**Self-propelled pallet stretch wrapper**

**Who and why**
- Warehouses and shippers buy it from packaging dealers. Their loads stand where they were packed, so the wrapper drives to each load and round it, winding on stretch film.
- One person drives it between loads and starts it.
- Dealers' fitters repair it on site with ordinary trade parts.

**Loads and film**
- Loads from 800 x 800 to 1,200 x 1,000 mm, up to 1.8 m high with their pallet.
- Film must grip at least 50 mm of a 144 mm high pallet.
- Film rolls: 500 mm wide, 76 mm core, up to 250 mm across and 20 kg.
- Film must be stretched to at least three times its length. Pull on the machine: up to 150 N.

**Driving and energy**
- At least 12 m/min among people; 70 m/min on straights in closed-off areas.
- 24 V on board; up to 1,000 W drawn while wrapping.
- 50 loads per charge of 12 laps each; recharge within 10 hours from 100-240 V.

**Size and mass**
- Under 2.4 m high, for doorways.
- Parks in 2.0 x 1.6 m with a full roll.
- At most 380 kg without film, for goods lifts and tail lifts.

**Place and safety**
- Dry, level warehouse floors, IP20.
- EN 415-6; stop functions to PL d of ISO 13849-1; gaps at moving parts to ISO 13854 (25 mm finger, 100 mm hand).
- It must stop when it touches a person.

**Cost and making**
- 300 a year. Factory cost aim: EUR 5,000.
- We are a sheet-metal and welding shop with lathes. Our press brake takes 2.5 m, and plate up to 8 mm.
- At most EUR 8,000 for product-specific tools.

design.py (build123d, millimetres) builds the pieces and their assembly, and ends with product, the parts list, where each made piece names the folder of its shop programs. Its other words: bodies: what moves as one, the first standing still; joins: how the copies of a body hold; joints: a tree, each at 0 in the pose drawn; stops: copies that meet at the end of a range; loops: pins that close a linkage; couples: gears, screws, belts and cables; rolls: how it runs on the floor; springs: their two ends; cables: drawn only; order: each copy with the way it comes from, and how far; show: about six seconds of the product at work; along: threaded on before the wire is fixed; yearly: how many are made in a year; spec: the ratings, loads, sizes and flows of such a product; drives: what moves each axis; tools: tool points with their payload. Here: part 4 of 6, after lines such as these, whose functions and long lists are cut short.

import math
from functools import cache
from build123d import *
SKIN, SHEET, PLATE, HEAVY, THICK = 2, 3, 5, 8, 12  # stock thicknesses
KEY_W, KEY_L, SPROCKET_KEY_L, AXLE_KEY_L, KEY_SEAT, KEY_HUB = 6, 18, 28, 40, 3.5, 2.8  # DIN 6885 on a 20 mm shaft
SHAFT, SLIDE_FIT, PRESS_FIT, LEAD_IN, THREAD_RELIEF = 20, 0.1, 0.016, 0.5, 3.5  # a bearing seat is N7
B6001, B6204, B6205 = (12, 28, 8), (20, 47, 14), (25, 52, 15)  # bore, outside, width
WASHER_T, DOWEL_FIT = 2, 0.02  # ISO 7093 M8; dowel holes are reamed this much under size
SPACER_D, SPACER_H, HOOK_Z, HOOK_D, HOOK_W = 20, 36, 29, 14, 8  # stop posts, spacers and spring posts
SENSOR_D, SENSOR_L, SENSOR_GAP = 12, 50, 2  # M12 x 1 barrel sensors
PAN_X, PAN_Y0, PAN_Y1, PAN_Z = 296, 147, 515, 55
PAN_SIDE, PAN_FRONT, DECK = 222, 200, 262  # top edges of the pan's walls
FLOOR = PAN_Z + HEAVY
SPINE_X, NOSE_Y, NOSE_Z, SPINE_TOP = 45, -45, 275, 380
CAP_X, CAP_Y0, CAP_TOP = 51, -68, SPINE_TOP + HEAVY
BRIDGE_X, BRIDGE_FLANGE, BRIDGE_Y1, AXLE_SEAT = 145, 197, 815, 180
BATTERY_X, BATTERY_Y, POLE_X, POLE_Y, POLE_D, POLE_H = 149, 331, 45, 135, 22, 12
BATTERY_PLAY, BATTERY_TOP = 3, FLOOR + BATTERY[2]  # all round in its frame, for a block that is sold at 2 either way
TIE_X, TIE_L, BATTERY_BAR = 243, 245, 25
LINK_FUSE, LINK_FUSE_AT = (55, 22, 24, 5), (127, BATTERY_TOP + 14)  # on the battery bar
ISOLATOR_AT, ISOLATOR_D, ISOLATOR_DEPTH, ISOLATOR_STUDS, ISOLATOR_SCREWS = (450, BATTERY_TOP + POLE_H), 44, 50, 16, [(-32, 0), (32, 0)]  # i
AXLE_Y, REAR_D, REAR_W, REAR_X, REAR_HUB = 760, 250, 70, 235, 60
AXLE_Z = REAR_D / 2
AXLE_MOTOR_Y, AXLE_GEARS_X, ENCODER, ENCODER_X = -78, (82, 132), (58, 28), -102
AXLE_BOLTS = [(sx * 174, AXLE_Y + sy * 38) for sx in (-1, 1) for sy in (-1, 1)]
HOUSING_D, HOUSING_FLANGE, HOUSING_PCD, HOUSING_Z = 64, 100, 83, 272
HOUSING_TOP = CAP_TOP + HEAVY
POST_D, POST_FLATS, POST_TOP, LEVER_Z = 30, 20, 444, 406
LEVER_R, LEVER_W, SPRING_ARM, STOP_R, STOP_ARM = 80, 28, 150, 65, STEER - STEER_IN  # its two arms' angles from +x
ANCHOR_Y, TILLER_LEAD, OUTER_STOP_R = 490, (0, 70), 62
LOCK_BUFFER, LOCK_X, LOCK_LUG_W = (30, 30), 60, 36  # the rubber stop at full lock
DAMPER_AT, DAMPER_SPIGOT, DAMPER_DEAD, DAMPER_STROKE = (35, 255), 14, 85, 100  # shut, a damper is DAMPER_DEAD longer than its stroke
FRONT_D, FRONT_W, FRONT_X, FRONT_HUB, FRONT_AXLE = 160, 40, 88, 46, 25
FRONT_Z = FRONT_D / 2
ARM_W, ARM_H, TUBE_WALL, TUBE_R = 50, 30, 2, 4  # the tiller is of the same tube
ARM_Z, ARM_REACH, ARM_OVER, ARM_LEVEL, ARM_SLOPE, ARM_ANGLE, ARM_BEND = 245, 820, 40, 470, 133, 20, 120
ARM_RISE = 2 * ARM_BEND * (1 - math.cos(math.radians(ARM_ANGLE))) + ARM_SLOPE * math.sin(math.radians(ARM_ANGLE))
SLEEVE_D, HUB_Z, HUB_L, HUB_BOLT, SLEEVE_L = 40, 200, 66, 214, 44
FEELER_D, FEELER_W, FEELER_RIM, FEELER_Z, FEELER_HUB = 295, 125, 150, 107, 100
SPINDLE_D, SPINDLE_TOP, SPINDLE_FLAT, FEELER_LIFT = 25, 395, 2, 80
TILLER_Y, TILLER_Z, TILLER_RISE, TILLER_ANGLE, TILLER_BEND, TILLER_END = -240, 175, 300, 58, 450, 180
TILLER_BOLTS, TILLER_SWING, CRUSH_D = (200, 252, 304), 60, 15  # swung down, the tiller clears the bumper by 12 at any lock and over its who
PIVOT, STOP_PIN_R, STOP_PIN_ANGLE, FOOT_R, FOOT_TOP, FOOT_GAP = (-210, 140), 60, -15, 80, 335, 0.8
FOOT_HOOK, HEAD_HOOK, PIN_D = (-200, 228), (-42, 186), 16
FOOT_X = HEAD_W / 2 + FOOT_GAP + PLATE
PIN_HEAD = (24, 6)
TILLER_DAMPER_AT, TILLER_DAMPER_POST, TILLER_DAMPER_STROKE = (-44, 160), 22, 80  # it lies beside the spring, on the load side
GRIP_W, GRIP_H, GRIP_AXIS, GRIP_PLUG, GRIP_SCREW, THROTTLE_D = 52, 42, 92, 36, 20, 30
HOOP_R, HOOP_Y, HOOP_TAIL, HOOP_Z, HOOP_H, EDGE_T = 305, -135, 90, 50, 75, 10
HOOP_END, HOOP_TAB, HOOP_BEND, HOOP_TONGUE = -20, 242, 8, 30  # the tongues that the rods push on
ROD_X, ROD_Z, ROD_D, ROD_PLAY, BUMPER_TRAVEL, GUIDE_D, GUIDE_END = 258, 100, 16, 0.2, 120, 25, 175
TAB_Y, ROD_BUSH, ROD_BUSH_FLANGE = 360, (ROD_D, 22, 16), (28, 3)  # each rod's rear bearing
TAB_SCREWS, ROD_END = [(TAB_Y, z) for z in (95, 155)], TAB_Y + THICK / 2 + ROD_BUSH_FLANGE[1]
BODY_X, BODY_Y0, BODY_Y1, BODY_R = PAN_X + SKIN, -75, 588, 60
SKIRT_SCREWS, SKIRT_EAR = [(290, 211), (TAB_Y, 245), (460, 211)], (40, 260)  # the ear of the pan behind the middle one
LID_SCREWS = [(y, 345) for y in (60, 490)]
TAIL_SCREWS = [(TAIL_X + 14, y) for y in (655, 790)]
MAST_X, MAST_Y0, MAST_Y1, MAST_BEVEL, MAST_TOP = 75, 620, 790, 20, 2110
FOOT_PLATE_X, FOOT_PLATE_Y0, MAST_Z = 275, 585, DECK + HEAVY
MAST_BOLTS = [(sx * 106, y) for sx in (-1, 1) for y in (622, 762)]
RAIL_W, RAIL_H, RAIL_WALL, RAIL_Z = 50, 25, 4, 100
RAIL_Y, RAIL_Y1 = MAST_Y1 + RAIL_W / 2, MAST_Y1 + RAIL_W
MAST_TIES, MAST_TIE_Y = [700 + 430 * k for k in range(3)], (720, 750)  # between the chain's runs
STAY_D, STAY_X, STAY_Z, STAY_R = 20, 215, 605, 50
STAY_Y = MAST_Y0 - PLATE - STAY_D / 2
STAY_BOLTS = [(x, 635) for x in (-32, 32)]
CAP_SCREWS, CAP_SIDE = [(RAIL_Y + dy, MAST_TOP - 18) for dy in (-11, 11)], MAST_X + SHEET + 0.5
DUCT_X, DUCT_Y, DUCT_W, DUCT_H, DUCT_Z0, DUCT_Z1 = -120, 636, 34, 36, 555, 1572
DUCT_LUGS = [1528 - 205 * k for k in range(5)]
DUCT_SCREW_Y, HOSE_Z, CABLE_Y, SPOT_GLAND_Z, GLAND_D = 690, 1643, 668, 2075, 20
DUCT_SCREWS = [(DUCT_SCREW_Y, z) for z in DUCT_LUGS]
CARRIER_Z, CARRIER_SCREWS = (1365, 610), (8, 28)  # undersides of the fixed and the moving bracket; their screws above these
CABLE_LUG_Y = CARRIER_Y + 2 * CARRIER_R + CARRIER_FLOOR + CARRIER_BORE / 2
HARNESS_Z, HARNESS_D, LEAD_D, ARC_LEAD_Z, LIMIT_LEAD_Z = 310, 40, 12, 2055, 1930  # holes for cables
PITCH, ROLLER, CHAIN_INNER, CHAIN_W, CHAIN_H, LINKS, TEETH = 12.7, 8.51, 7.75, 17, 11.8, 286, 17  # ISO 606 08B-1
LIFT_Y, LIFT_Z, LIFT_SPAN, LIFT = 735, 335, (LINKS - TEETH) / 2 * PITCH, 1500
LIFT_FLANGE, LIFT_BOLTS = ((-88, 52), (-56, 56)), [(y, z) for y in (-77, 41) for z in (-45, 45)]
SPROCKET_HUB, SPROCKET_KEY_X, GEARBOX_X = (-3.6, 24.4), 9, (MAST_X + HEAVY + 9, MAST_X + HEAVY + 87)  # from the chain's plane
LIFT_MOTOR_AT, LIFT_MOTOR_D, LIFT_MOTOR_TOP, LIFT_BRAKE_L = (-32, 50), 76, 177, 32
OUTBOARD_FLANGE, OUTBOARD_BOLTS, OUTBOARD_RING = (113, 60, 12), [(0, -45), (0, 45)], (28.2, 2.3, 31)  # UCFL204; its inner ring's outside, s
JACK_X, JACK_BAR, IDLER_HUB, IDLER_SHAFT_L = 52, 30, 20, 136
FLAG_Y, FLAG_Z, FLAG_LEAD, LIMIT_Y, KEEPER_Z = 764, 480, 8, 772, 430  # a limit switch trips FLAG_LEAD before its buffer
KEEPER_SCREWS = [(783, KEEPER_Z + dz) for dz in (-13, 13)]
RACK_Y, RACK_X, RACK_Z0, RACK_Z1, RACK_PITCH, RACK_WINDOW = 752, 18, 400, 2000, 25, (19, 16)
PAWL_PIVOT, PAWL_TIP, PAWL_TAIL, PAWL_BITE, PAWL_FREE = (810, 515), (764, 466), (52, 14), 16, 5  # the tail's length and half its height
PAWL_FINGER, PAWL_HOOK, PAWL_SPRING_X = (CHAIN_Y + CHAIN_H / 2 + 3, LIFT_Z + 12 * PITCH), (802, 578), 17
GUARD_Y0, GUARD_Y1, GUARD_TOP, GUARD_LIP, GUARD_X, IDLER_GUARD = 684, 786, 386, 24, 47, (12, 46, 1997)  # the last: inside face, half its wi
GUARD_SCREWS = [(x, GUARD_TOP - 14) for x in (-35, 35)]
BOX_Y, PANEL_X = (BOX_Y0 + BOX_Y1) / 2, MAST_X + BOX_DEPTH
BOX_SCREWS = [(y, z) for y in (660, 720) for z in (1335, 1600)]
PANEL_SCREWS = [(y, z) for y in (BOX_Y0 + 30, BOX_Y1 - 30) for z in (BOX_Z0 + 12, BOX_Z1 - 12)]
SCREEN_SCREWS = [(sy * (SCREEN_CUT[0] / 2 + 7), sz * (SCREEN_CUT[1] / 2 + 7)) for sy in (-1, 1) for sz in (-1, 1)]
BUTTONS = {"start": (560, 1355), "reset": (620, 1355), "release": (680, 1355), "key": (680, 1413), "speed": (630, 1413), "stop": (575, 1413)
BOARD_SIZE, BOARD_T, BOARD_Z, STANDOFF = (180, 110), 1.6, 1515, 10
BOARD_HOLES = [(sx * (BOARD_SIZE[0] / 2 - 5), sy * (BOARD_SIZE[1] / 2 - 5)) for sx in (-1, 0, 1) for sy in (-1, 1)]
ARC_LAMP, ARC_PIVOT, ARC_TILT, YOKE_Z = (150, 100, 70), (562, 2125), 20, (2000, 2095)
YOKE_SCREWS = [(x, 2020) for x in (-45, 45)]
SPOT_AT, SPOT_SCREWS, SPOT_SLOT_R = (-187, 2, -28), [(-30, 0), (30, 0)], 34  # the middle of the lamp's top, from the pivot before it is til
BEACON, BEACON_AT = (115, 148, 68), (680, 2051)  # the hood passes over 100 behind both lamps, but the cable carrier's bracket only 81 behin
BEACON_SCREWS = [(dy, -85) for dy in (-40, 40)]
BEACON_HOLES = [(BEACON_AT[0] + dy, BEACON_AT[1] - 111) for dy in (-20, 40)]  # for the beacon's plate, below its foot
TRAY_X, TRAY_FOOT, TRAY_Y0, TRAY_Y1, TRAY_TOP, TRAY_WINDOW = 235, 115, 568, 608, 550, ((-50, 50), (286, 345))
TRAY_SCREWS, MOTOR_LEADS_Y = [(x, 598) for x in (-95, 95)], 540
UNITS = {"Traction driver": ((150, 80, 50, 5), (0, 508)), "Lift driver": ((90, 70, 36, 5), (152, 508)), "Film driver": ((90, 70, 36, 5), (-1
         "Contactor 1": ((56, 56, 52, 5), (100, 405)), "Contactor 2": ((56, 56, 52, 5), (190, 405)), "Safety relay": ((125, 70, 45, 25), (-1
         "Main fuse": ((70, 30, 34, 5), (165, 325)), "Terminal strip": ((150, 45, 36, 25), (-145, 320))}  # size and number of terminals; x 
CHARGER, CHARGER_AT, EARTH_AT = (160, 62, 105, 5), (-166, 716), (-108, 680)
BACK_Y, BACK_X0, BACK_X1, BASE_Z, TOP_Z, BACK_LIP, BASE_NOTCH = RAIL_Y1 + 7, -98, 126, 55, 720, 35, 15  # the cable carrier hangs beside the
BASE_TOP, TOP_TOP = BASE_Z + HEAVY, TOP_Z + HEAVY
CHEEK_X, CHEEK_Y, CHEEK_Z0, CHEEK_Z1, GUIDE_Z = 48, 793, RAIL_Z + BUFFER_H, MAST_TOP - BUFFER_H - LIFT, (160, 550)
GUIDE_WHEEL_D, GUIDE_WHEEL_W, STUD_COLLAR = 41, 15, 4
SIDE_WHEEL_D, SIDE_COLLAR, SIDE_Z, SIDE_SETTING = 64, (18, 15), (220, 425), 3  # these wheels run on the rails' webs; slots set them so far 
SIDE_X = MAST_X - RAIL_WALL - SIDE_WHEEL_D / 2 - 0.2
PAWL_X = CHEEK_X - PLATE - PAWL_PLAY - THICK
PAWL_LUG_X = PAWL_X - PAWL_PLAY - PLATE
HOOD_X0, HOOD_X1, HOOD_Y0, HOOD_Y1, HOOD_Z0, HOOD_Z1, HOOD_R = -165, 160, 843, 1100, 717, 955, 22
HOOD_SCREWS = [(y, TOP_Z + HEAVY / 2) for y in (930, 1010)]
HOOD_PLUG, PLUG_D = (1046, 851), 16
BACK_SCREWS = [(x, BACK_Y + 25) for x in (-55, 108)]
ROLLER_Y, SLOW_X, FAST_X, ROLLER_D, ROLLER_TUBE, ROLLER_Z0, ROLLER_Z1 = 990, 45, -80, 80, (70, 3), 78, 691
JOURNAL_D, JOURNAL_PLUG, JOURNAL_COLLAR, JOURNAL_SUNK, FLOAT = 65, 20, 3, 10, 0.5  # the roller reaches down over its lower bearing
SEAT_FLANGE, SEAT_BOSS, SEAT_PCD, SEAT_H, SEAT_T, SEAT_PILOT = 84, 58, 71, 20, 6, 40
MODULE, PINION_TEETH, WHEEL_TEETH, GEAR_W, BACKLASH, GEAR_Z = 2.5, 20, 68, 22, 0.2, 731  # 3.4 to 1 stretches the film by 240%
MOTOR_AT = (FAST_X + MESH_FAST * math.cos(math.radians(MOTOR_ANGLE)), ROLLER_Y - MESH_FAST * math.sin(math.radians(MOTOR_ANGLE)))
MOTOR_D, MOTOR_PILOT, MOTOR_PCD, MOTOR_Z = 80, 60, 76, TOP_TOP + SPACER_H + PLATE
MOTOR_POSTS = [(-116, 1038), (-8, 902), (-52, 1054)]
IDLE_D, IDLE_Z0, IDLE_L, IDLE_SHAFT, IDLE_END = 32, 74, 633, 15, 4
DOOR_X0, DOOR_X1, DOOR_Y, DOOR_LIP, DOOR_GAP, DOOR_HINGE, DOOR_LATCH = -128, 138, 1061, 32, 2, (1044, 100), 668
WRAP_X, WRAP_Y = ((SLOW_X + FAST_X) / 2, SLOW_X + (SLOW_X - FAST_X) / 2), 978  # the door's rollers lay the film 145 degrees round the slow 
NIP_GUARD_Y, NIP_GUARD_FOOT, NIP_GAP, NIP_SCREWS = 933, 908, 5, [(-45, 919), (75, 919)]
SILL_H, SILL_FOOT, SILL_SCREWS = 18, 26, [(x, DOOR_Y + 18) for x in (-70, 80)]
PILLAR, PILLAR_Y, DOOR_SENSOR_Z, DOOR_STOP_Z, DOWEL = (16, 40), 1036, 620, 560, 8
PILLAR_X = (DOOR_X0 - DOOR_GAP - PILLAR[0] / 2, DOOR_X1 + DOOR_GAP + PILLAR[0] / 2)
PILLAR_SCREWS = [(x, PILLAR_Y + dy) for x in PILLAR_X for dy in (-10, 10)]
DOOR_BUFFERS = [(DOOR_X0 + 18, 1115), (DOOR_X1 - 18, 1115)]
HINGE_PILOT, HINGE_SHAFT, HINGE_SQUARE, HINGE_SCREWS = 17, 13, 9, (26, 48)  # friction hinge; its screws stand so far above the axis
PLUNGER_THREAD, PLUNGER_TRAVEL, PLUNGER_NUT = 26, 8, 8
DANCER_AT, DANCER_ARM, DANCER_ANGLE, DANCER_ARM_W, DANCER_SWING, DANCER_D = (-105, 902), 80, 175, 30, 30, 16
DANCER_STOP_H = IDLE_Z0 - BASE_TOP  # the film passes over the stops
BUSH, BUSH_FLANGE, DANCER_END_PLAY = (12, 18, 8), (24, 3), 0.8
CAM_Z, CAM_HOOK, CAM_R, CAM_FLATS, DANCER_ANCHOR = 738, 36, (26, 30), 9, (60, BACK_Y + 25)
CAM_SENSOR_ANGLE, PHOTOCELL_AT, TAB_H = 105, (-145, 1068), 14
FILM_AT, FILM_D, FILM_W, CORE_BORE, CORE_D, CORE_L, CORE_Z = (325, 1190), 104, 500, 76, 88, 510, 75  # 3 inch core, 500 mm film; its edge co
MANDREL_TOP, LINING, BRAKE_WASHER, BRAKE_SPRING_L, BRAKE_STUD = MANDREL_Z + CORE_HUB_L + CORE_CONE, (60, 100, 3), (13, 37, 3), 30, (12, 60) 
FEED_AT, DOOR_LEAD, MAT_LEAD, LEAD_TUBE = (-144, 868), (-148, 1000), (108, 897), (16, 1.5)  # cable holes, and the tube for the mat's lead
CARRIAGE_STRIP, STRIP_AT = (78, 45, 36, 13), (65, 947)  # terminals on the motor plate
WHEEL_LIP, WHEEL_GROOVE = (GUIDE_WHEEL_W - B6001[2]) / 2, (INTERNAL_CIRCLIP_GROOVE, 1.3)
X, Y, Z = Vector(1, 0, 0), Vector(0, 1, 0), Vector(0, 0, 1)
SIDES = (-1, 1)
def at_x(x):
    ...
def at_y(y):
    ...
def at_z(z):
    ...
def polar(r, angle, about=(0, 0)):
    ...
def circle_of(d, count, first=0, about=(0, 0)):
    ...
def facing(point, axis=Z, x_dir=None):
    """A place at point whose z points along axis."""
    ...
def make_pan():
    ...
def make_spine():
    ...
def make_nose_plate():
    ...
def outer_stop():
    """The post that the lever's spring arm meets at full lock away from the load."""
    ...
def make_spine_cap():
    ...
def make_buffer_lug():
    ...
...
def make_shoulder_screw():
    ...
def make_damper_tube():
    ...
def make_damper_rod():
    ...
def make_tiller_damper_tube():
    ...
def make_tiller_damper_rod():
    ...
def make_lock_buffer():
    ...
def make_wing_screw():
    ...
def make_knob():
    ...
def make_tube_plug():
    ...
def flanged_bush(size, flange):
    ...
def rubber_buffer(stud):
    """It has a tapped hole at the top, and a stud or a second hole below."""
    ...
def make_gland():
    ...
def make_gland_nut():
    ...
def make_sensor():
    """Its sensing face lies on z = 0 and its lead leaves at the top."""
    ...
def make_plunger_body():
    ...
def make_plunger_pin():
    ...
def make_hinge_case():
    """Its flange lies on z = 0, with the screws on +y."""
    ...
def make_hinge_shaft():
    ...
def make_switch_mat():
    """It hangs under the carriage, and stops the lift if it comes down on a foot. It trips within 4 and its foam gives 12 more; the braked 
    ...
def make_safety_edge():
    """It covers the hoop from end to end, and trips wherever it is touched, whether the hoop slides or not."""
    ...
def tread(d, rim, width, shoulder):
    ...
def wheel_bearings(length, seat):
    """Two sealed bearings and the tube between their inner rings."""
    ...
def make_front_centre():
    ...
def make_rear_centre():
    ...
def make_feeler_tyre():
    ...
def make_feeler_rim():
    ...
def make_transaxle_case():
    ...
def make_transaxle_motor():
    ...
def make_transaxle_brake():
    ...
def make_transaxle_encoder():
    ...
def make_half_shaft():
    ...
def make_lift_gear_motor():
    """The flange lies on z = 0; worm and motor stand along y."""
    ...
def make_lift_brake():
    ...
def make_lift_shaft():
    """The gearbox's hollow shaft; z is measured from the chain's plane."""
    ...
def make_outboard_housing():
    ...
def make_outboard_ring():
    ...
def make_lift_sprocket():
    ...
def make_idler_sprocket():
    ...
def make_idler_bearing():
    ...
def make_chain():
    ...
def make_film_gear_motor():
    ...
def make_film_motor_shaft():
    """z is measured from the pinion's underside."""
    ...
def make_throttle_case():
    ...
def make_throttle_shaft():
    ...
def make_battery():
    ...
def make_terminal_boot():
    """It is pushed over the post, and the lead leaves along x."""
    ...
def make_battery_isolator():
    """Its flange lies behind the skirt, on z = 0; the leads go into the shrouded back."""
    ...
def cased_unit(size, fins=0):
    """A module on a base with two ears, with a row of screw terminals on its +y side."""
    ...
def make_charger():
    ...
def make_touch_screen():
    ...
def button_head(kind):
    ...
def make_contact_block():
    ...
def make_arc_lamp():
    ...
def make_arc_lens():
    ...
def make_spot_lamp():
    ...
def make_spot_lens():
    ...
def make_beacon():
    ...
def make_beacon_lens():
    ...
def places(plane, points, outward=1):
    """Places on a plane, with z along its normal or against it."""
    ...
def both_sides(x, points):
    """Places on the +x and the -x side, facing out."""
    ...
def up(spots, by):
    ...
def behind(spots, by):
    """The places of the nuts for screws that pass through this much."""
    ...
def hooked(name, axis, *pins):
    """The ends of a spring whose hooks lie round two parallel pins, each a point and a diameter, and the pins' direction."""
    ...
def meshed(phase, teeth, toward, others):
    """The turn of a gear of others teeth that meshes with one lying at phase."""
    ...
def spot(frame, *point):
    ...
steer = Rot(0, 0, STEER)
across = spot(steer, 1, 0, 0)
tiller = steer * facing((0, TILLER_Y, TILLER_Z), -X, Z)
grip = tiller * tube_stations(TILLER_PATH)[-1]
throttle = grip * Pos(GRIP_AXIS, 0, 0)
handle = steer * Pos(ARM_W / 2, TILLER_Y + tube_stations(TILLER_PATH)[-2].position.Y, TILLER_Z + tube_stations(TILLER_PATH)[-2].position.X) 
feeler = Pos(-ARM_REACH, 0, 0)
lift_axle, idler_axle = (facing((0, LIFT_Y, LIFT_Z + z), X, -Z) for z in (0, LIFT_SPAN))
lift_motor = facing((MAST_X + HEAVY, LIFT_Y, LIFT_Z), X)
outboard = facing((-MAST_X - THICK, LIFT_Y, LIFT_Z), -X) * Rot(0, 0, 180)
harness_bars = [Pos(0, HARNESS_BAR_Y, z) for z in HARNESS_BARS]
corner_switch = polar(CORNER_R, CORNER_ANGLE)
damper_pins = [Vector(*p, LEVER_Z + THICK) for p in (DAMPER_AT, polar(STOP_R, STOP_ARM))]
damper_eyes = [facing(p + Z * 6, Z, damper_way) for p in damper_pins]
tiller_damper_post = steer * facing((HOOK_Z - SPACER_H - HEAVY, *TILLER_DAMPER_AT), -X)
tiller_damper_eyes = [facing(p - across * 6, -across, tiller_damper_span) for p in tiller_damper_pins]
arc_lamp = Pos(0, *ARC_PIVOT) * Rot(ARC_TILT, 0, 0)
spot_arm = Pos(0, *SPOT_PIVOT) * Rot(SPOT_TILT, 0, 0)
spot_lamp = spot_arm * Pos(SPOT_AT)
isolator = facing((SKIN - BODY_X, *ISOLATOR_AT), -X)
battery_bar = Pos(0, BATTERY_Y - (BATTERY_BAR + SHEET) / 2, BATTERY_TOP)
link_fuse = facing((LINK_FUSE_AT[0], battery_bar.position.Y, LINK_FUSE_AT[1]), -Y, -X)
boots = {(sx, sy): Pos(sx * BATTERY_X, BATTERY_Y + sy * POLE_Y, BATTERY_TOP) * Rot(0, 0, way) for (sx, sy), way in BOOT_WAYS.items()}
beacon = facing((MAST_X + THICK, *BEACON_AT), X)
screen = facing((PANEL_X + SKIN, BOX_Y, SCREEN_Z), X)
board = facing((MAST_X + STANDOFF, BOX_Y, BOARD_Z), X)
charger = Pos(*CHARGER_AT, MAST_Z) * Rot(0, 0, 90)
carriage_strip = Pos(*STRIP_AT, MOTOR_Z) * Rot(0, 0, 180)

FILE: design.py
hinges, latch_nuts = ([facing((x + s * PILLAR[0] / 2, DOOR_HINGE[0], z), X * s, Y * s) for x, s in zip(PILLAR_X, SIDES)] for z in (DOOR_HINGE[1], DOOR_LATCH))
latches = up(latch_nuts, PLUNGER_NUT + 1)
film = Pos(*FILM_AT, 0)
pinion = Pos(*MOTOR_AT, GEAR_Z)
unit_at = {name: facing((x, TRAY_Y0, z), -Y, -X) for name, (_, (x, z)) in UNITS.items()}
button_at = {name: facing((PANEL_X + SKIN, *p), X) for name, p in BUTTONS.items()}
rollers = [Pos(x, y) * Rot(0, 0, meshed(0, PINION_TEETH, math.degrees(math.atan2(y - MOTOR_AT[1], x - MOTOR_AT[0])), teeth)) for (x, y), teeth in zip(ROLLERS, (PINION_TEETH, WHEEL_TEETH))]
idlers = [Pos(*p, IDLE_Z0) for p in [(x, WRAP_Y) for x in WRAP_X] + [polar(DANCER_ARM, DANCER_ANGLE, DANCER_AT)]]
rear_hubs = [facing((0, AXLE_Y, AXLE_Z), X * s) for s in SIDES]
front_wheels = [steer * p for p in both_sides(FRONT_X, [(0, FRONT_Z)])]
guides = both_sides(CHEEK_X, [(RAIL_Y, z) for z in GUIDE_Z])
side_studs = places(at_y(BACK_Y), [(s * SIDE_X, z) for s in SIDES for z in SIDE_Z])
seats = [Pos(*p, BASE_TOP) for p in ROLLERS] + [Pos(*p, TOP_Z) * Rot(0, 180, 0) for p in ROLLERS]
sensor_tabs = [facing((*polar(CAM_R[1] + 8, CAM_SENSOR_ANGLE, DANCER_AT), TOP_TOP + TAB_H), polar(1, CAM_SENSOR_ANGLE), polar(1, CAM_SENSOR_ANGLE + 90)), facing((*PHOTOCELL_AT, TOP_TOP + TAB_H), X)]
tiller_pins = [steer * facing((-FOOT_X - 0.25, *p), -X) for p in (PIVOT, polar(STOP_PIN_R, STOP_PIN_ANGLE, PIVOT), FOOT_HOOK)]
spring_posts = [Pos(0, ANCHOR_Y, CAP_TOP), Pos(*polar(LEVER_R, SPRING_ARM), LEVER_Z + THICK), steer * facing((HOOK_Z, *HEAD_HOOK), -X), Pos(*DANCER_ANCHOR, TOP_TOP), Pos(DANCER_AT[0], DANCER_AT[1] - CAM_HOOK, CAM_Z + HEAVY)]
grooves = [(p.position, HOOK_D) for p in up(spring_posts, HOOK_Z)]
spring_ends = {
    "Steering spring-1": hooked("Steering spring", Z, grooves[0], grooves[1]),
    "Tiller spring-1": hooked("Tiller spring", across, grooves[2], (spot(steer, 0, *FOOT_HOOK), PIN_D - SLIDE_FIT)),
    "Dancer spring-1": hooked("Dancer spring", Z, grooves[3], grooves[4]),
    "Pawl spring-1": hooked("Pawl spring", X, ((PAWL_SPRING_X, *PAWL_HOOK), 4), ((PAWL_SPRING_X, *PAWL_FINGER), 6)),
    **{f"Bumper spring-{k}": (Vector(s * ROD_X, PAN_Y0 - 4, ROD_Z), Vector(s * ROD_X, HOOP_END, ROD_Z), Z) for k, s in enumerate(SIDES, 1)},
    "Brake spring-1": (*[Vector(*FILM_AT, MANDREL_TOP + BRAKE_WASHER[2] + z) for z in (BRAKE_SPRING_L, 0)], X),
}


def fitted_length(name):
    a, b, _ = spring_ends[f"{name}-1"]
    return round((b - a).length, 2)


def fitted(copy):
    (a, b, axis), name = spring_ends[copy], copy.rpartition("-")[0]
    return facing(a, b - a, axis.cross(b - a)) * spring(name, fitted_length(name))


# Each sensor's face, and how far behind it its nut seats
SENSORS = [(facing((*corner_switch, LEVER_Z - SENSOR_GAP), -Z), LEVER_Z - SENSOR_GAP - SPINE_TOP),
           *[(facing((-CHEEK_X - SENSOR_GAP, LIMIT_Y, z), -X), MAST_X - CHEEK_X - SENSOR_GAP) for z in (FLAG_Z, FLAG_Z + LIFT)],
           (facing((DOOR_X0 - SENSOR_GAP, DOOR_HINGE[0], DOOR_SENSOR_Z), -X), PILLAR[0] + DOOR_GAP - SENSOR_GAP),
           (sensor_tabs[0] * Pos(0, 0, SENSOR_GAP - 8), PLATE + 8 - SENSOR_GAP),
           (sensor_tabs[1] * Pos(0, 0, -15), PLATE + 15)]

# Copies that go in along their own z
AT = {
    "Proximity switch": [p for p, _ in SENSORS[:3]],
    "Door switch": [SENSORS[3][0]],
    "Dancer sensor": [SENSORS[4][0]],
    "Photocell": [SENSORS[5][0]],
    "Sensor nut": [p * Pos(0, 0, seat) for p, seat in SENSORS] + [Pos(*corner_switch, CAP_TOP)],
    "Housing screw": places(at_z(HOUSING_TOP), circle_of(HOUSING_PCD, 4, 45)),
    "Spacer": places(at_z(CAP_TOP), [outer_stop()]) + places(at_z(TOP_TOP), MOTOR_POSTS),
    "Dancer stop": places(at_z(BASE_TOP), dancer_stops()),
    "Dancer stop screw": places(at_z(BASE_TOP + DANCER_STOP_H), dancer_stops()),
    "Spring post": spring_posts,
    "Stop screw": places(at_z(CAP_TOP + SPACER_H), [outer_stop()]) + up(spring_posts[:2] + spring_posts[4:], SPACER_H) + behind(spring_posts[2:3], 0),
    "Spacer screw": places(at_z(MOTOR_Z), MOTOR_POSTS),
    "Lock buffer": [facing((LOCK_X, -LEVER_W / 2 - LOCK_BUFFER[1], LEVER_Z + THICK / 2), Y)],

    "Damper screw": [Pos(p) for p in damper_pins] + up(tiller_pins[2:], PIN_HEAD[1]) + up([tiller_damper_post], TILLER_DAMPER_POST),
    "Anchor screw": up(spring_posts[3:4], SPACER_H),
    "Post washer": [Pos(0, 0, LEVER_Z + THICK)],
    "Post nut": [Pos(0, 0, LEVER_Z + THICK + 3)],
    "Hub bolt": (hub_bolt := places(at_y(-SLEEVE_D / 2), [(0, HUB_BOLT)])),
    "Hub nut": behind(hub_bolt, SLEEVE_D),
    "Tube plug": [facing((ARM_OVER, 0, ARM_Z), X), facing((-ARM_REACH - ARM_OVER, 0, ARM_Z + ARM_RISE), -X)],
    "Wing screw": [feeler * facing((0, SPINDLE_D / 2 - SPINDLE_FLAT + 20, ARM_Z + ARM_RISE), Y)],
    "Knob": [feeler * Pos(0, 0, SPINDLE_TOP)],
    "End washer": (shaft_ends := up(rear_hubs, REAR_X + REAR_HUB / 2) + up(front_wheels, FRONT_HUB / 2) + [feeler * facing((0, 0, FEELER_Z - FEELER_HUB / 2), -Z)] + up(rollers, GEAR_Z + GEAR_W) + [pinion * Rot(180, 0, 0)]
                   + (rod_ends := places(at_y(ROD_END), [(s * ROD_X, ROD_Z) for s in SIDES], -1)) + up([lift_axle], GEARBOX_X[1]) + behind(side_studs, PLATE)),
    "End screw": up(shaft_ends, WASHER_T),
    "Tiller bolt": (tiller_bolts := [steer * p for p in places(at_y(TILLER_Y - ARM_H / 2 - PLATE), [(0, z) for z in TILLER_BOLTS])]),
    "Tiller nut": behind(tiller_bolts, ARM_H + PLATE),
    "Pin nut": behind(tiller_pins, 2 * FOOT_X + 0.5),
    "Head screw": [grip * facing((-GRIP_SCREW, ARM_H / 2, 0), Y)],
    "Paddle": (paddles := up([throttle, throttle * Rot(180, 0, 0)], GRIP_W / 2 + 1)),
    "Throttle screw": [throttle * facing((0, GRIP_H / 2 + 1, 0), Y)] + up(paddles, 16),
    "Bumper screw": places(at_y(HOOP_END - SKIN), [(s * ROD_X, ROD_Z) for s in SIDES]),
    "Rod bush": up(rod_ends, -ROD_BUSH_FLANGE[1]),
    "Tab screw": both_sides(PAN_X, TAB_SCREWS),
    "Axle bolt": places(at_z(AXLE_SEAT + HEAVY), AXLE_BOLTS),
    "Tie rod": places(at_z(PAN_Z + TIE_L), [(s * TIE_X, BATTERY_Y) for s in SIDES]),
    "Tie nut": places(at_z(BATTERY_TOP + SHEET), [(s * TIE_X, BATTERY_Y) for s in SIDES]),
    "Unit screw": [p for name in UNITS for p in places(at_y(TRAY_Y0 - 3), unit_screws(name))] + places(at_z(MAST_Z + 3), charger_screws()) + places(at_z(MOTOR_Z + 3), strip_screws())
                  + [link_fuse * Pos(*p, 3) for p in ear_screws(LINK_FUSE, (0, 0))],
    "Terminal boot": list(boots.values()),
    "Small clinch nut": places(at_y(TRAY_Y0 + SKIN), [p for name in UNITS for p in unit_screws(name)], -1) + places(at_x(PANEL_X - SKIN), PANEL_SCREWS, -1) + places(at_y(GUARD_Y1 - SKIN), GUARD_SCREWS),
    "Clinch nut": places(at_y(MAST_Y0 + SHEET), YOKE_SCREWS, -1) + places(at_x(SHEET - MAST_X), DUCT_SCREWS + SPOT_ARM_SCREWS) + places(at_x(MAST_X - SHEET), BOX_SCREWS + BEACON_HOLES, -1),
    "Guard screw": places(at_y(GUARD_Y1 + SKIN), GUARD_SCREWS, -1),
    "Earth washer": [Pos(*EARTH_AT, MAST_Z)],
    "Earth screw": [Pos(*EARTH_AT, MAST_Z + 2)],
    "Plate screw": places(at_z(MAST_Z + SKIN), TRAY_SCREWS) + places(at_z(BASE_TOP + SKIN), NIP_SCREWS) + places(at_z(TOP_Z - SKIN), NIP_SCREWS, -1) + places(at_z(BASE_TOP + SKIN), SILL_SCREWS),
    "Mast bolt": (mast_bolts := places(at_z(MAST_Z), MAST_BOLTS)),
    "Mast nut": behind(mast_bolts, 2 * HEAVY),
    "Stay bolt": (stay_bolts := places(at_y(MAST_Y0 - PLATE), STAY_BOLTS)),
    "Stay nut": behind(stay_bolts, PLATE + SHEET),
    "Lift motor screw": [lift_motor * Pos(*p, 9) for p in LIFT_BOLTS],
    "Set screw": [lift_axle * facing((0, SHAFT / 2 - KEY_SEAT + KEY_W + 10, 14), Y)],
    "Outboard washer": (outboard_bolts := [outboard * Pos(*p, OUTBOARD_FLANGE[2]) for p in OUTBOARD_BOLTS]),
    "Outboard bolt": up(outboard_bolts, WASHER_T),
    "Grub screw": [outboard * facing((0, SHAFT / 2 + 6, sum(OUTBOARD_RING[1:]) - 4), Y)],
    "Buffer": [Pos(0, RAIL_Y, RAIL_Z), *places(at_z(BASE_TOP), DOOR_BUFFERS)],
    "Top buffer": [facing((0, RAIL_Y, MAST_TOP), -Z)],
    "Buffer screw": [Pos(0, RAIL_Y, MAST_TOP + SHEET)],
    "Cap screw": both_sides(CAP_SIDE, CAP_SCREWS),
    "Jack screw": (jack_screws := places(at_z(MAST_TOP), [(s * JACK_X, LIFT_Y) for s in SIDES])),
    "Jack nut": behind(jack_screws, HEAVY + SKIN),
    "Duct screw": places(at_x(-MAST_X - SHEET), DUCT_SCREWS, -1),
    "Carrier screw": places(at_y(DUCT_Y), [(DUCT_X, CARRIER_Z[0] + rise) for rise in CARRIER_SCREWS]) + places(at_y(CABLE_LUG_Y + SHEET), [(DUCT_X, CARRIER_Z[1] + rise) for rise in CARRIER_SCREWS], -1),
    "Gland": (glands := [facing((SHEET - MAST_X, CABLE_Y, HOSE_Z), X), facing((-MAST_X, CABLE_Y, SPOT_GLAND_Z), -X)]),
    "Cable bush": [Pos(*FEED_AT, TOP_TOP)],
    "Snap bush": [facing((0, MAST_Y0, ARC_LEAD_Z), -Y), facing((-MAST_X, CABLE_Y, LIMIT_LEAD_Z), -X), facing((MAST_X, CABLE_Y, BEACON_AT[1]), X)],
    "Grommet": [facing((0, MAST_Y0, HARNESS_Z), -Y), facing((MAST_X, CABLE_Y, HOSE_Z), X)],
    "Long snap bush": [facing((*TILLER_LEAD, NOSE_Z), -Z), Pos(*DOOR_LEAD, TOP_TOP), facing((*MAT_LEAD, BASE_Z), -Z), Pos(*MAT_LEAD, TOP_TOP)],
    "Gland nut": behind(glands, SHEET),
    "Bracket screw": places(at_y(MAST_Y0 - SHEET), YOKE_SCREWS) + places(at_x(-MAST_X - SHEET), SPOT_ARM_SCREWS, -1) + [beacon * Pos(*p, 4) for p in BEACON_SCREWS] + places(at_x(MAST_X + PLATE), BEACON_HOLES),
    "Lamp screw": both_sides(ARC_LAMP[0] / 2 + SHEET, [ARC_PIVOT]) + [spot_lamp * Pos(*p, SHEET) for p in SPOT_SCREWS],
    "Box screw": places(at_x(MAST_X + SKIN), BOX_SCREWS),
    "Board screw": [board * Pos(*p, BOARD_T) for p in BOARD_HOLES],
    "Screen screw": (screen_screws := [screen * Pos(*p, 5) for p in SCREEN_SCREWS]),
    "Screen nut": behind(screen_screws, 5 + SKIN),
    "Contact block": behind([p for name, p in button_at.items() if name != "stop"], SKIN),
    "Stop contact block": behind([button_at["stop"]], SKIN),
    "Panel screw": places(at_x(PANEL_X + SKIN), PANEL_SCREWS),
    "Cover screw": both_sides(BODY_X, SKIRT_SCREWS) + places(at_z(MAST_Z + SKIN), [(s * x, y) for s in SIDES for x, y in TAIL_SCREWS]) + [isolator * Pos(*p, SKIN) for p in ISOLATOR_SCREWS],
    "Rivet nut": both_sides(BODY_X, LID_SCREWS),
    "Lid screw": both_sides(BODY_X + lid_side(LID_SCREWS[0][1] - BUTTON_HEAD[5][0] / 2), LID_SCREWS),
    "Guide stud": guides,
    "Stud nut": behind(guides, PLATE),
    "Guide wheel": (guide_wheels := up(guides, STUD_COLLAR)),
    "Side wheel": (side_wheels := up(side_studs, SIDE_COLLAR[1])),
    "Wheel circlip": behind(guide_wheels + side_wheels, 0.05 - WHEEL_LIP),
    "Stud circlip": up(guide_wheels + side_wheels, WHEEL_LIP + B6001[2] + 0.05),
    "Keeper bolt": places(at_x(-CHAIN_W / 2 - 8), KEEPER_SCREWS, -1),
    "Pawl nut": places(at_x(PAWL_LUG_X - 0.25), [PAWL_PIVOT], -1),
    "Bearing seat": seats,
    "Seat screw": places(at_z(BASE_TOP + SEAT_T), SEAT_SCREWS) + places(at_z(TOP_Z - SEAT_T), SEAT_SCREWS, -1),
    "Bush": [Pos(*DANCER_AT, BASE_TOP), facing((*DANCER_AT, TOP_Z), -Z)],
    "Pillar screw": places(at_z(BASE_Z), PILLAR_SCREWS, -1) + places(at_z(TOP_TOP), PILLAR_SCREWS),
    "Back screw": places(at_z(TOP_TOP), BACK_SCREWS),
    "Back nut": places(at_z(TOP_Z - PLATE), BACK_SCREWS + [DANCER_ANCHOR], -1),
    "Spindle screw": [q for p, t in zip(idlers, (SHEET, SHEET, PLATE)) for q in (*behind([p], t), p * Pos(0, 0, IDLE_L + t))],
    "Cam washer": [Pos(*DANCER_AT, CAM_Z + HEAVY)],
    "Cam screw": [Pos(*DANCER_AT, CAM_Z + HEAVY + 1.6)],
    "Door dowel": [facing((x - s * (PILLAR[0] / 2 + 8), DOOR_Y - DOOR_LIP - DOWEL / 2, DOOR_STOP_Z), X * s) for x, s in zip(PILLAR_X, SIDES)],
    "Hinge screw": [p * Pos(0, rise, 6) for p in hinges for rise in HINGE_SCREWS],
    "Latch nut": latch_nuts,
    "Film motor screw": places(at_z(MOTOR_Z - PLATE), circle_of(MOTOR_PCD, 4, 70, MOTOR_AT), -1),
    "Hood screw": places(at_x(HOOD_X0), HOOD_SCREWS, -1) + places(at_x(HOOD_X1), HOOD_SCREWS),
    "Hole plug": places(at_x(HOOD_X1), [HOOD_PLUG]),
    "Film spindle bolt": [film * facing((0, 0, BASE_Z), -Z)],
    "Grip ball": [film * p for p in grip_balls()],
    "Mandrel washer": [film * Pos(0, 0, MANDREL_TOP + z) for z in (0, BRAKE_WASHER[2] + BRAKE_SPRING_L)],
    "Mandrel nut": [film * Pos(0, 0, MANDREL_TOP + 2 * BRAKE_WASHER[2] + BRAKE_SPRING_L)],
}
steering_bearings = [Pos(0, 0, z) for z in (HOUSING_Z, HOUSING_TOP - B6205[2])]
roller_bearings = up(seats[:2], SEAT_H - B6204[2]) + up(seats[2:], SEAT_H - B6204[2] + FLOAT)
small_bearings = up(guide_wheels, WHEEL_LIP) + [p * Pos(0, 0, z) for p in idlers for z in (IDLE_END, IDLE_L - IDLE_END - B6001[2])] + up(side_wheels, WHEEL_LIP)


def at(name, piece):
    return [p * piece for p in AT[name]]


def copies(spots, piece):
    return [p * piece for p in spots]


if __name__ == "__main__":
    assembly = Compound(children=[
        make_pan(),  # Pan-1
        *copies([Pos(-SPINE_X - HEAVY, 0, 0), Pos(SPINE_X, 0, 0)], make_spine()),  # Spine
        Pos(0, 0, NOSE_Z) * make_nose_plate(),  # Nose plate-1
        Pos(0, 0, SPINE_TOP) * make_spine_cap(),  # Spine cap-1
        Pos(LOCK_X, -LEVER_W / 2 - LOCK_BUFFER[1], 0) * make_buffer_lug(),  # Buffer lug-1
        Pos(*DAMPER_AT, CAP_TOP) * make_damper_post(),  # Damper post-1
        make_axle_bridge(),  # Axle bridge-1
        *copies([Pos(0, BATTERY_Y, PAN_FRONT - 12) * Rot(0, 0, 90 - 90 * s) * Pos(0, -BATTERY_Y, 0) for s in SIDES], make_battery_frame()),  # Battery frame
        Pos(0, AXLE_Y, AXLE_Z) * make_transaxle_case(),  # Transaxle case-1
        facing((AXLE_GEARS_X[0], AXLE_Y + AXLE_MOTOR_Y, AXLE_Z), -X) * make_transaxle_motor(),  # Transaxle motor-1
        facing((AXLE_GEARS_X[0] - 140, AXLE_Y + AXLE_MOTOR_Y, AXLE_Z), -X) * make_transaxle_brake(),  # Transaxle brake-1
        facing((ENCODER_X, AXLE_Y + AXLE_MOTOR_Y, AXLE_Z), -X) * make_transaxle_encoder(),  # Transaxle encoder-1
        *copies(rear_hubs, make_half_shaft()),  # Half shaft
        *copies(up(rear_hubs, REAR_X) + up([lift_axle], sum(GEARBOX_X) / 2), key(AXLE_KEY_L)),  # Wheel key
        *copies(up(rear_hubs, REAR_X), make_rear_centre()),  # Rear wheel centre
        *copies(up(rear_hubs, REAR_X), tread(REAR_D, 190, REAR_W, 14)),  # Rear tyre
        *at("Axle bolt", hex_bolt(10, 25)),  # Axle bolt
        *at("End washer", end_washer()),  # End washer
        *at("End screw", button_screw(8, 16)),  # End screw
        *copies([Pos(s * BATTERY_X, BATTERY_Y, FLOOR) for s in SIDES], make_battery()),  # Battery
        battery_bar * make_battery_bar(),  # Battery bar-1
        link_fuse * cased_unit(LINK_FUSE),  # Link fuse-1
        *at("Terminal boot", make_terminal_boot()),  # Terminal boot
        isolator * make_battery_isolator(),  # Battery isolator-1
        *at("Tie rod", tie_rod()),  # Tie rod
        *at("Tie nut", lock_nut(8)),  # Tie nut
        make_electrics_plate(),  # Electrics plate-1
        unit_at["Traction driver"] * cased_unit(UNITS["Traction driver"][0], 12),  # Traction driver-1
        *copies([unit_at["Lift driver"], unit_at["Film driver"]], cased_unit(UNITS["Lift driver"][0], 7)),  # Motor driver
        *copies([unit_at["Contactor 1"], unit_at["Contactor 2"]], cased_unit(UNITS["Contactor 1"][0])),  # Contactor
        unit_at["Main fuse"] * cased_unit(UNITS["Main fuse"][0]),  # Main fuse-1
        unit_at["Safety relay"] * cased_unit(UNITS["Safety relay"][0]),  # Safety relay-1
        unit_at["Terminal strip"] * cased_unit(UNITS["Terminal strip"][0]),  # Terminal strip-1
        carriage_strip * cased_unit(CARRIAGE_STRIP),  # Carriage terminals-1
        charger * make_charger(),  # Charger-1
        *at("Unit screw", cap_screw(4, 8)),  # Unit screw
        *at("Small clinch nut", clinch_nut(4)),  # Small clinch nut
        *at("Earth washer", ring(6.4, 12, 2)),  # Earth washer
        *at("Earth screw", cap_screw(6, 8)),  # Earth screw
        *at("Plate screw", cap_screw(6, 8)),  # Plate screw
        *at("Proximity switch", make_sensor()),  # Proximity switch
        *at("Door switch", make_sensor()),  # Door switch
        *at("Dancer sensor", make_sensor()),  # Dancer sensor
        *at("Photocell", make_sensor()),  # Photocell
        *at("Sensor nut", plain_nut(SENSOR_D, 6)),  # Sensor nut

        Pos(0, 0, HOUSING_Z) * make_steering_housing(),  # Steering housing-1
        *at("Housing screw", cap_screw(8, 16)),  # Housing screw
        *copies(steering_bearings, outer_ring(B6205)),  # Steering bearing outer
        *copies(steering_bearings, inner_ring(B6205)),  # Steering bearing inner
        Pos(0, 0, HOUSING_Z + B6205[2]) * make_bearing_spacer(),  # Bearing spacer-1
        make_steering_post(),  # Steering post-1
        steer * make_steering_head(),  # Steering head-1
        steer * Pos(HOOK_Z - SPACER_H, 0, 0) * make_spring_lug(),  # Spring lug-1
        tiller_damper_post * make_tiller_damper_post(),  # Tiller damper post-1
        steer * facing((0, 0, FRONT_Z), X) * make_front_axle(),  # Front axle-1
        *copies(front_wheels, wheel_bearings(FRONT_HUB, 42)),  # Front wheel bearings
        *copies(front_wheels, make_front_centre()),  # Front wheel centre
        *copies(front_wheels, tread(FRONT_D, 124, FRONT_W, 8)),  # Front tyre
        Pos(0, 0, HOUSING_TOP) * make_lever_spacer(),  # Lever spacer-1
        Pos(0, 0, LEVER_Z) * make_steering_lever(),  # Steering lever-1
        *at("Post washer", ring(17, 30, 3)),  # Post washer
        *at("Post nut", lock_nut(16)),  # Post nut
        *at("Spacer", make_spacer()),  # Spacer
        *at("Spring post", make_spring_post()),  # Spring post
        *at("Stop screw", cap_screw(8, 45)),  # Stop screw
        *at("Spacer screw", cap_screw(8, 50)),  # Spacer screw
        fitted("Steering spring-1"),  # Steering spring-1
        *at("Lock buffer", make_lock_buffer()),  # Lock buffer
        damper_eyes[0] * make_damper_tube(),  # Damper tube-1
        damper_eyes[1] * make_damper_rod(),  # Damper rod-1
        *at("Damper screw", make_shoulder_screw()),  # Damper screw

        facing((ARM_OVER, 0, ARM_Z), Y, -X) * make_feeler_arm(),  # Feeler arm-1
        Pos(0, 0, HUB_Z) * make_arm_hub(),  # Arm hub-1
        *at("Hub bolt", cap_screw(10, 55)),  # Hub bolt
        *at("Hub nut", lock_nut(10)),  # Hub nut
        feeler * Pos(0, 0, ARM_Z + ARM_RISE) * make_spindle_sleeve(),  # Spindle sleeve-1
        *at("Tube plug", make_tube_plug()),  # Tube plug
        *at("Wing screw", make_wing_screw()),  # Wing screw
        feeler * make_feeler_spindle(),  # Feeler spindle-1
        *at("Knob", make_knob()),  # Knob
        feeler * Pos(0, 0, FEELER_Z) * wheel_bearings(FEELER_HUB, 42),  # Feeler bearings-1
        feeler * Pos(0, 0, FEELER_Z) * make_feeler_rim(),  # Feeler rim-1
        feeler * Pos(0, 0, FEELER_Z) * make_feeler_tyre(),  # Feeler tyre-1

        *copies([steer * Pos(x, 0, 0) for x in (-FOOT_X, FOOT_X - PLATE)], make_tiller_cheek()),  # Tiller cheek
        steer * Pos(0, TILLER_Y - ARM_H / 2, 0) * make_tiller_web(),  # Tiller web-1
        *copies([p * Rot(180, 0, 0) for p in tiller_pins], make_tiller_pin()),  # Tiller pin
        *at("Pin nut", lock_nut(12)),  # Pin nut
        tiller * make_tiller_tube(),  # Tiller tube-1
        *copies([tiller * Pos(z - TILLER_Z, -ARM_H / 2, 0) * Rot(0, 0, 90) for z in TILLER_BOLTS], make_crush_sleeve()),  # Crush sleeve
        *at("Tiller bolt", cap_screw(8, 45)),  # Tiller bolt
        *at("Tiller nut", lock_nut(8)),  # Tiller nut
        handle * make_handle_ring(),  # Handle ring-1
        grip * make_tiller_head(),  # Tiller head-1
        *at("Head screw", make_tapping_screw()),  # Head screw
        throttle * make_throttle_case(),  # Throttle case-1
        throttle * make_throttle_shaft(),  # Throttle shaft-1
        *at("Paddle", make_paddle()),  # Paddle
        *at("Throttle screw", cap_screw(4, 12)),  # Throttle screw
        fitted("Tiller spring-1"),  # Tiller spring-1
        tiller_damper_eyes[0] * make_tiller_damper_tube(),  # Tiller damper tube-1
        tiller_damper_eyes[1] * make_tiller_damper_rod(),  # Tiller damper rod-1

        Pos(0, 0, HOOP_Z) * make_bumper_hoop(),  # Bumper hoop-1
        Pos(0, 0, HOOP_Z) * make_safety_edge(),  # Safety edge-1
        *copies([facing((s * ROD_X, PAN_Y0, ROD_Z), Y) for s in SIDES], make_bumper_guide()),  # Bumper guide
        *copies([facing((s * ROD_X, HOOP_END, ROD_Z), Y) for s in SIDES], make_bumper_rod()),  # Bumper rod
        *at("Bumper screw", cap_screw(8, 16)),  # Bumper screw
        *copies([Pos(s * ROD_X, TAB_Y, ROD_Z) * Rot(0, 0, 90 - 90 * s) for s in SIDES], make_bumper_tab()),  # Bumper tab
        *at("Rod bush", flanged_bush(ROD_BUSH, ROD_BUSH_FLANGE)),  # Rod bush
        *at("Tab screw", button_screw(6, 20)),  # Tab screw
        fitted("Bumper spring-1"),  # Bumper spring-1
        fitted("Bumper spring-2"),  # Bumper spring-2
        make_skirt(),  # Skirt-1
        make_lid(),  # Lid-1
        make_charger_cover(),  # Charger cover-1
        make_motor_cover(),  # Motor cover-1
        *at("Cover screw", button_screw(6, 10)),  # Cover screw
        *at("Rivet nut", make_rivet_nut()),  # Rivet nut
        *at("Lid screw", button_screw(5, 16)),  # Lid screw

        Pos(0, 0, DECK) * make_mast_foot(),  # Mast foot-1
        make_mast(),  # Mast-1
        *copies([Pos(s * MAST_X, RAIL_Y, RAIL_Z) * Rot(0, 0, 90 * s) for s in SIDES], make_rail()),  # Rail
        Pos(0, RAIL_Y, RAIL_Z) * make_rail_tie(),  # Rail tie-1
        lift_motor * Pos(0, 0, -HEAVY) * make_motor_pad(),  # Motor pad-1
        outboard * Pos(0, 0, -THICK) * make_bearing_pad(),  # Bearing pad-1
        *copies([Pos(0, 0, z) for z in MAST_TIES] + [p * Rot(-90, 0, 0) * Pos(0, -sum(MAST_TIE_Y) / 2, 0) for p in harness_bars], make_mast_tie()),  # Mast tie
        *copies(harness_bars, make_cable_tie()),  # Cable tie
        Pos(0, RACK_Y, 0) * make_arrester_rack(),  # Arrester rack-1

        facing((-STAY_X, STAY_Y, MAST_Z), Y, Z) * make_mast_stay(),  # Mast stay-1
        Pos(0, MAST_Y0, 0) * make_stay_lug(),  # Stay lug-1
        *at("Stay bolt", hex_bolt(10, 25)),  # Stay bolt
        *at("Stay nut", lock_nut(10)),  # Stay nut
        *at("Mast bolt", hex_bolt(12, 30)),  # Mast bolt
        *at("Mast nut", make_weld_nut()),  # Mast nut
        make_mast_cap(),  # Mast cap-1
        Pos(0, LIFT_Y, MAST_TOP) * make_jack_bar(),  # Jack bar-1
        *at("Cap screw", button_screw(6, 10)),  # Cap screw
        *at("Clinch nut", clinch_nut(6)),  # Clinch nut
        *at("Buffer", rubber_buffer(True)),  # Buffer
        *at("Top buffer", rubber_buffer(False)),  # Top buffer
        *at("Buffer screw", button_screw(6, 8)),  # Buffer screw
        make_sprocket_guard(),  # Sprocket guard-1
        make_guard_cover(),  # Guard cover-1
        *at("Guard screw", button_screw(4, 8)),  # Guard screw
        *copies([Pos(0, LIFT_Y, 0) * Rot(0, 0, 90 - 90 * s) for s in SIDES], make_idler_guard()),  # Idler guard
        lift_motor * make_lift_gear_motor(),  # Lift gear motor-1
        lift_motor * facing((LIFT_MOTOR_AT[0], LIFT_MOTOR_TOP, LIFT_MOTOR_AT[1]), Y) * make_lift_brake(),  # Lift brake-1
        *at("Lift motor screw", cap_screw(8, 20)),  # Lift motor screw
        lift_axle * make_lift_shaft(),  # Lift shaft-1
        lift_axle * make_sprocket_shaft(),  # Sprocket shaft-1
        lift_axle * Pos(0, 0, SPROCKET_KEY_X) * key(SPROCKET_KEY_L),  # Sprocket key-1
        lift_axle * make_lift_sprocket(),  # Lift sprocket-1
        *at("Set screw", set_screw(10)),  # Set screw
        outboard * make_outboard_housing(),  # Outboard housing-1
        outboard * make_outboard_ring(),  # Outboard ring-1
        *at("Grub screw", set_screw(6)),  # Grub screw
        *at("Outboard washer", ring(10.5, 20, WASHER_T)),  # Outboard washer
        *at("Outboard bolt", hex_bolt(10, 25)),  # Outboard bolt
        Pos(0, LIFT_Y, LIFT_Z) * make_chain(),  # Chain-1
        idler_axle * Rot(0, 0, 90) * make_idler_shaft(),  # Idler shaft-1
        idler_axle * make_idler_bearing(),  # Idler bearing-1
        idler_axle * Rot(0, 0, 180 / TEETH) * make_idler_sprocket(),  # Idler sprocket-1
        idler_axle * Pos(0, 0, IDLER_HUB / 2 + 0.15) * make_circlip(),  # Circlip-1
        *at("Jack screw", hex_bolt(8, 80)),  # Jack screw
        *at("Jack nut", lock_nut(8)),  # Jack nut
        Pos(DUCT_X, DUCT_Y, DUCT_Z0) * make_duct(),  # Duct-1
        *copies([Pos(0, 0, z) for z in DUCT_LUGS], make_duct_lug()),  # Duct lug
        *at("Duct screw", button_screw(6, 12)),  # Duct screw
        *copies([Pos(DUCT_X, DUCT_Y + SKIN, CARRIER_Z[0]), Pos(DUCT_X, CABLE_LUG_Y, CARRIER_Z[1]) * Rot(0, 0, 180)], make_carrier_end()),  # Carrier end
        *at("Carrier screw", button_screw(4, 8)),  # Carrier screw
        *at("Gland", make_gland()),  # Gland
        *at("Gland nut", make_gland_nut()),  # Gland nut
        *at("Snap bush", snap_bush(SHEET)),  # Snap bush
        *at("Grommet", make_grommet()),  # Grommet
        *at("Long snap bush", snap_bush(HEAVY)),  # Long snap bush
        *at("Cable bush", snap_bush(HEAVY, GLAND_D)),  # Cable bush
        make_lamp_yoke(),  # Lamp yoke-1
        arc_lamp * make_arc_lamp(),  # Arc lamp-1
        arc_lamp * make_arc_lens(),  # Arc lens-1
        spot_arm * make_spot_arm(),  # Spot arm-1
        spot_lamp * make_spot_lamp(),  # Spot lamp-1
        spot_lamp * make_spot_lens(),  # Spot lens-1
        Pos(MAST_X, 0, 0) * make_beacon_plate(),  # Beacon plate-1
        beacon * make_beacon(),  # Beacon-1
        beacon * make_beacon_lens(),  # Beacon lens-1
        *at("Bracket screw", cap_screw(6, 12)),  # Bracket screw
        *at("Lamp screw", cap_screw(6, 12)),  # Lamp screw
        make_control_box(),  # Control box-1
        *at("Box screw", button_screw(6, 10)),  # Box screw
        *copies(places(at_x(MAST_X), board_posts()), ring(3, 4.2, STANDOFF)),  # Standoff
        board * make_controller_board(),  # Controller board-1
        *at("Board screw", button_screw(3, 6)),  # Board screw
        Pos(PANEL_X, 0, 0) * make_control_panel(),  # Control panel-1
        screen * make_touch_screen(),  # Touch screen-1
        *at("Screen screw", button_screw(4, 16)),  # Screen screw
        *at("Screen nut", lock_nut(4)),  # Screen nut
        button_at["start"] * button_head("push"),  # Start button-1
        button_at["reset"] * button_head("push"),  # Reset button-1
        button_at["release"] * button_head("push"),  # Release button-1
        button_at["key"] * button_head("key"),  # Key switch-1
        button_at["speed"] * button_head("key"),  # Speed key switch-1
        button_at["stop"] * button_head("stop"),  # Emergency stop-1
        *at("Contact block", make_contact_block()),  # Contact block
        *at("Stop contact block", make_contact_block()),  # Stop contact block
        *at("Panel screw", button_screw(4, 8)),  # Panel screw

        make_carriage_back(),  # Carriage back-1
        Pos(0, 0, BASE_Z) * make_carriage_base(),  # Carriage base-1
        Pos(0, 0, BASE_Z) * make_switch_mat(),  # Switch mat-1
        Pos(0, 0, TOP_Z) * make_carriage_top(),  # Carriage top-1
        *copies([Pos(-CHEEK_X, 0, 0), Pos(CHEEK_X - PLATE, 0, 0)], make_carriage_cheek()),  # Carriage cheek
        *copies([Pos(0, 0, CHEEK_Z0), Pos(0, 0, CHEEK_Z1 - PLATE)], make_cheek_bridge()),  # Cheek bridge
        make_chain_comb(),  # Chain comb-1
        make_cable_lug(),  # Cable lug-1
        Pos(0, 0, KEEPER_Z) * Rot(0, 180, 0) * make_chain_keeper(),  # Chain keeper-1
        *at("Keeper bolt", cap_screw(6, 20)),  # Keeper bolt
        Pos(PAWL_X, 0, 0) * make_pawl(),  # Pawl-1
        Pos(PAWL_LUG_X, 0, 0) * make_pawl_lug(),  # Pawl lug-1
        facing((CHEEK_X + 0.25, *PAWL_PIVOT), -X) * make_pawl_pin(),  # Pawl pin-1
        *at("Pawl nut", lock_nut(12)),  # Pawl nut
        facing((PAWL_X + THICK, *PAWL_FINGER), -X) * pin(6, 40),  # Pawl finger-1
        facing((CHEEK_X, *PAWL_HOOK), -X) * make_spring_anchor(),  # Pawl hook-1
        fitted("Pawl spring-1"),  # Pawl spring-1
        *at("Guide stud", make_guide_stud()),  # Guide stud
        *at("Stud nut", lock_nut(10)),  # Stud nut
        *at("Guide wheel", make_guide_wheel()),  # Guide wheel
        *copies(side_studs, make_side_stud()),  # Side stud
        *at("Side wheel", make_side_wheel()),  # Side wheel
        *copies(small_bearings, inner_ring(B6001)),  # Small bearing inner
        *copies(small_bearings, outer_ring(B6001)),  # Small bearing outer
        *at("Wheel circlip", make_internal_circlip_ring()),  # Wheel circlip
        *at("Stud circlip", make_external_circlip_ring()),  # Stud circlip
        *copies([Pos(x, PILLAR_Y, BASE_TOP) for x in PILLAR_X], make_pillar()),  # Pillar
        *at("Pillar screw", button_screw(8, 25)),  # Pillar screw
        *at("Back screw", button_screw(8, 25)),  # Back screw
        *at("Anchor screw", cap_screw(8, 60)),  # Anchor screw
        *at("Back nut", lock_nut(8)),  # Back nut
        *at("Bearing seat", make_bearing_seat()),  # Bearing seat
        *at("Seat screw", cap_screw(6, 12)),  # Seat screw
        *copies(roller_bearings, outer_ring(B6204)),  # Roller bearing outer
        *copies(roller_bearings, inner_ring(B6204)),  # Roller bearing inner
        *copies(up(rollers, ROLLER_Z0), make_roller_tube()),  # Roller tube
        *copies([p * facing((0, 0, ROLLER_Z0), Y, Z) for p in rollers], make_roller_cover()),  # Roller cover
        *copies([p * facing((0, 0, ROLLER_Z0), -Z) for p in rollers], make_lower_journal()),  # Lower journal
        *copies(up(rollers, ROLLER_Z1), make_upper_journal()),  # Upper journal
        *copies(up(rollers, TOP_Z - SEAT_H - FLOAT + B6204[2]), make_gear_spacer()),  # Gear spacer
        *copies([*up(rollers, GEAR_Z + GEAR_W / 2), pinion * Pos(0, 0, GEAR_W / 2)], key(KEY_L)),  # Key
        *copies([rollers[0] * Pos(0, 0, GEAR_Z), pinion], make_pinion()),  # Pinion
        rollers[1] * Pos(0, 0, GEAR_Z) * make_gear_wheel(),  # Gear wheel-1
        Pos(0, 0, MOTOR_Z - PLATE) * make_motor_plate(),  # Motor plate-1
        Pos(*MOTOR_AT, MOTOR_Z) * make_film_gear_motor(),  # Film gear motor-1
        pinion * make_film_motor_shaft(),  # Film motor shaft-1
        *at("Film motor screw", cap_screw(5, 12)),  # Film motor screw
        *copies(idlers, make_idle_tube()),  # Idle tube
        *copies(idlers, make_idle_spindle()),  # Idle spindle
        *at("Spindle screw", button_screw(6, 16)),  # Spindle screw
        make_film_door(),  # Film door-1
        *copies([Pos(x, *DOOR_HINGE) for x in (DOOR_X0 + SHEET, DOOR_X1 - SHEET - HEAVY)], make_hinge_boss()),  # Hinge boss
        make_door_sill(),  # Door sill-1
        make_nip_guard(),  # Nip guard-1
        facing((*MAT_LEAD, BASE_TOP), Y, Z) * make_lead_tube(),  # Lead tube-1
        *at("Door dowel", pin(DOWEL, 24)),  # Door dowel
        *copies(hinges, make_hinge_case()),  # Hinge case
        *copies(hinges, make_hinge_shaft()),  # Hinge shaft
        *at("Hinge screw", cap_screw(6, 16)),  # Hinge screw
        *copies(latches, make_plunger_body()),  # Latch body
        *copies(latches, make_plunger_pin()),  # Latch pin
        *at("Latch nut", plain_nut(16, PLUNGER_NUT)),  # Latch nut
        *at("Bush", flanged_bush(BUSH, BUSH_FLANGE)),  # Bush
        Pos(*DANCER_AT, 0) * make_dancer_shaft(),  # Dancer shaft-1
        *copies([Pos(*DANCER_AT, z) * Rot(0, 0, DANCER_ANGLE) for z in (IDLE_Z0 - PLATE, IDLE_Z0 + IDLE_L)], make_dancer_arm()),  # Dancer arm
        Pos(*DANCER_AT, CAM_Z) * make_dancer_cam(),  # Dancer cam-1
        *at("Cam washer", ring(6.4, 18, 1.6)),  # Cam washer
        *at("Cam screw", cap_screw(6, 12)),  # Cam screw
        *at("Dancer stop", make_dancer_stop()),  # Dancer stop
        *at("Dancer stop screw", button_screw(8, 20)),  # Dancer stop screw
        fitted("Dancer spring-1"),  # Dancer spring-1
        *copies(sensor_tabs, make_sensor_tab()),  # Sensor tab
        make_hood_shell(),  # Hood shell-1
        Pos(0, 0, HOOD_Z1) * make_hood_top(),  # Hood top-1
        *at("Hood screw", button_screw(4, 10)),  # Hood screw
        *at("Hole plug", make_hole_plug()),  # Hole plug
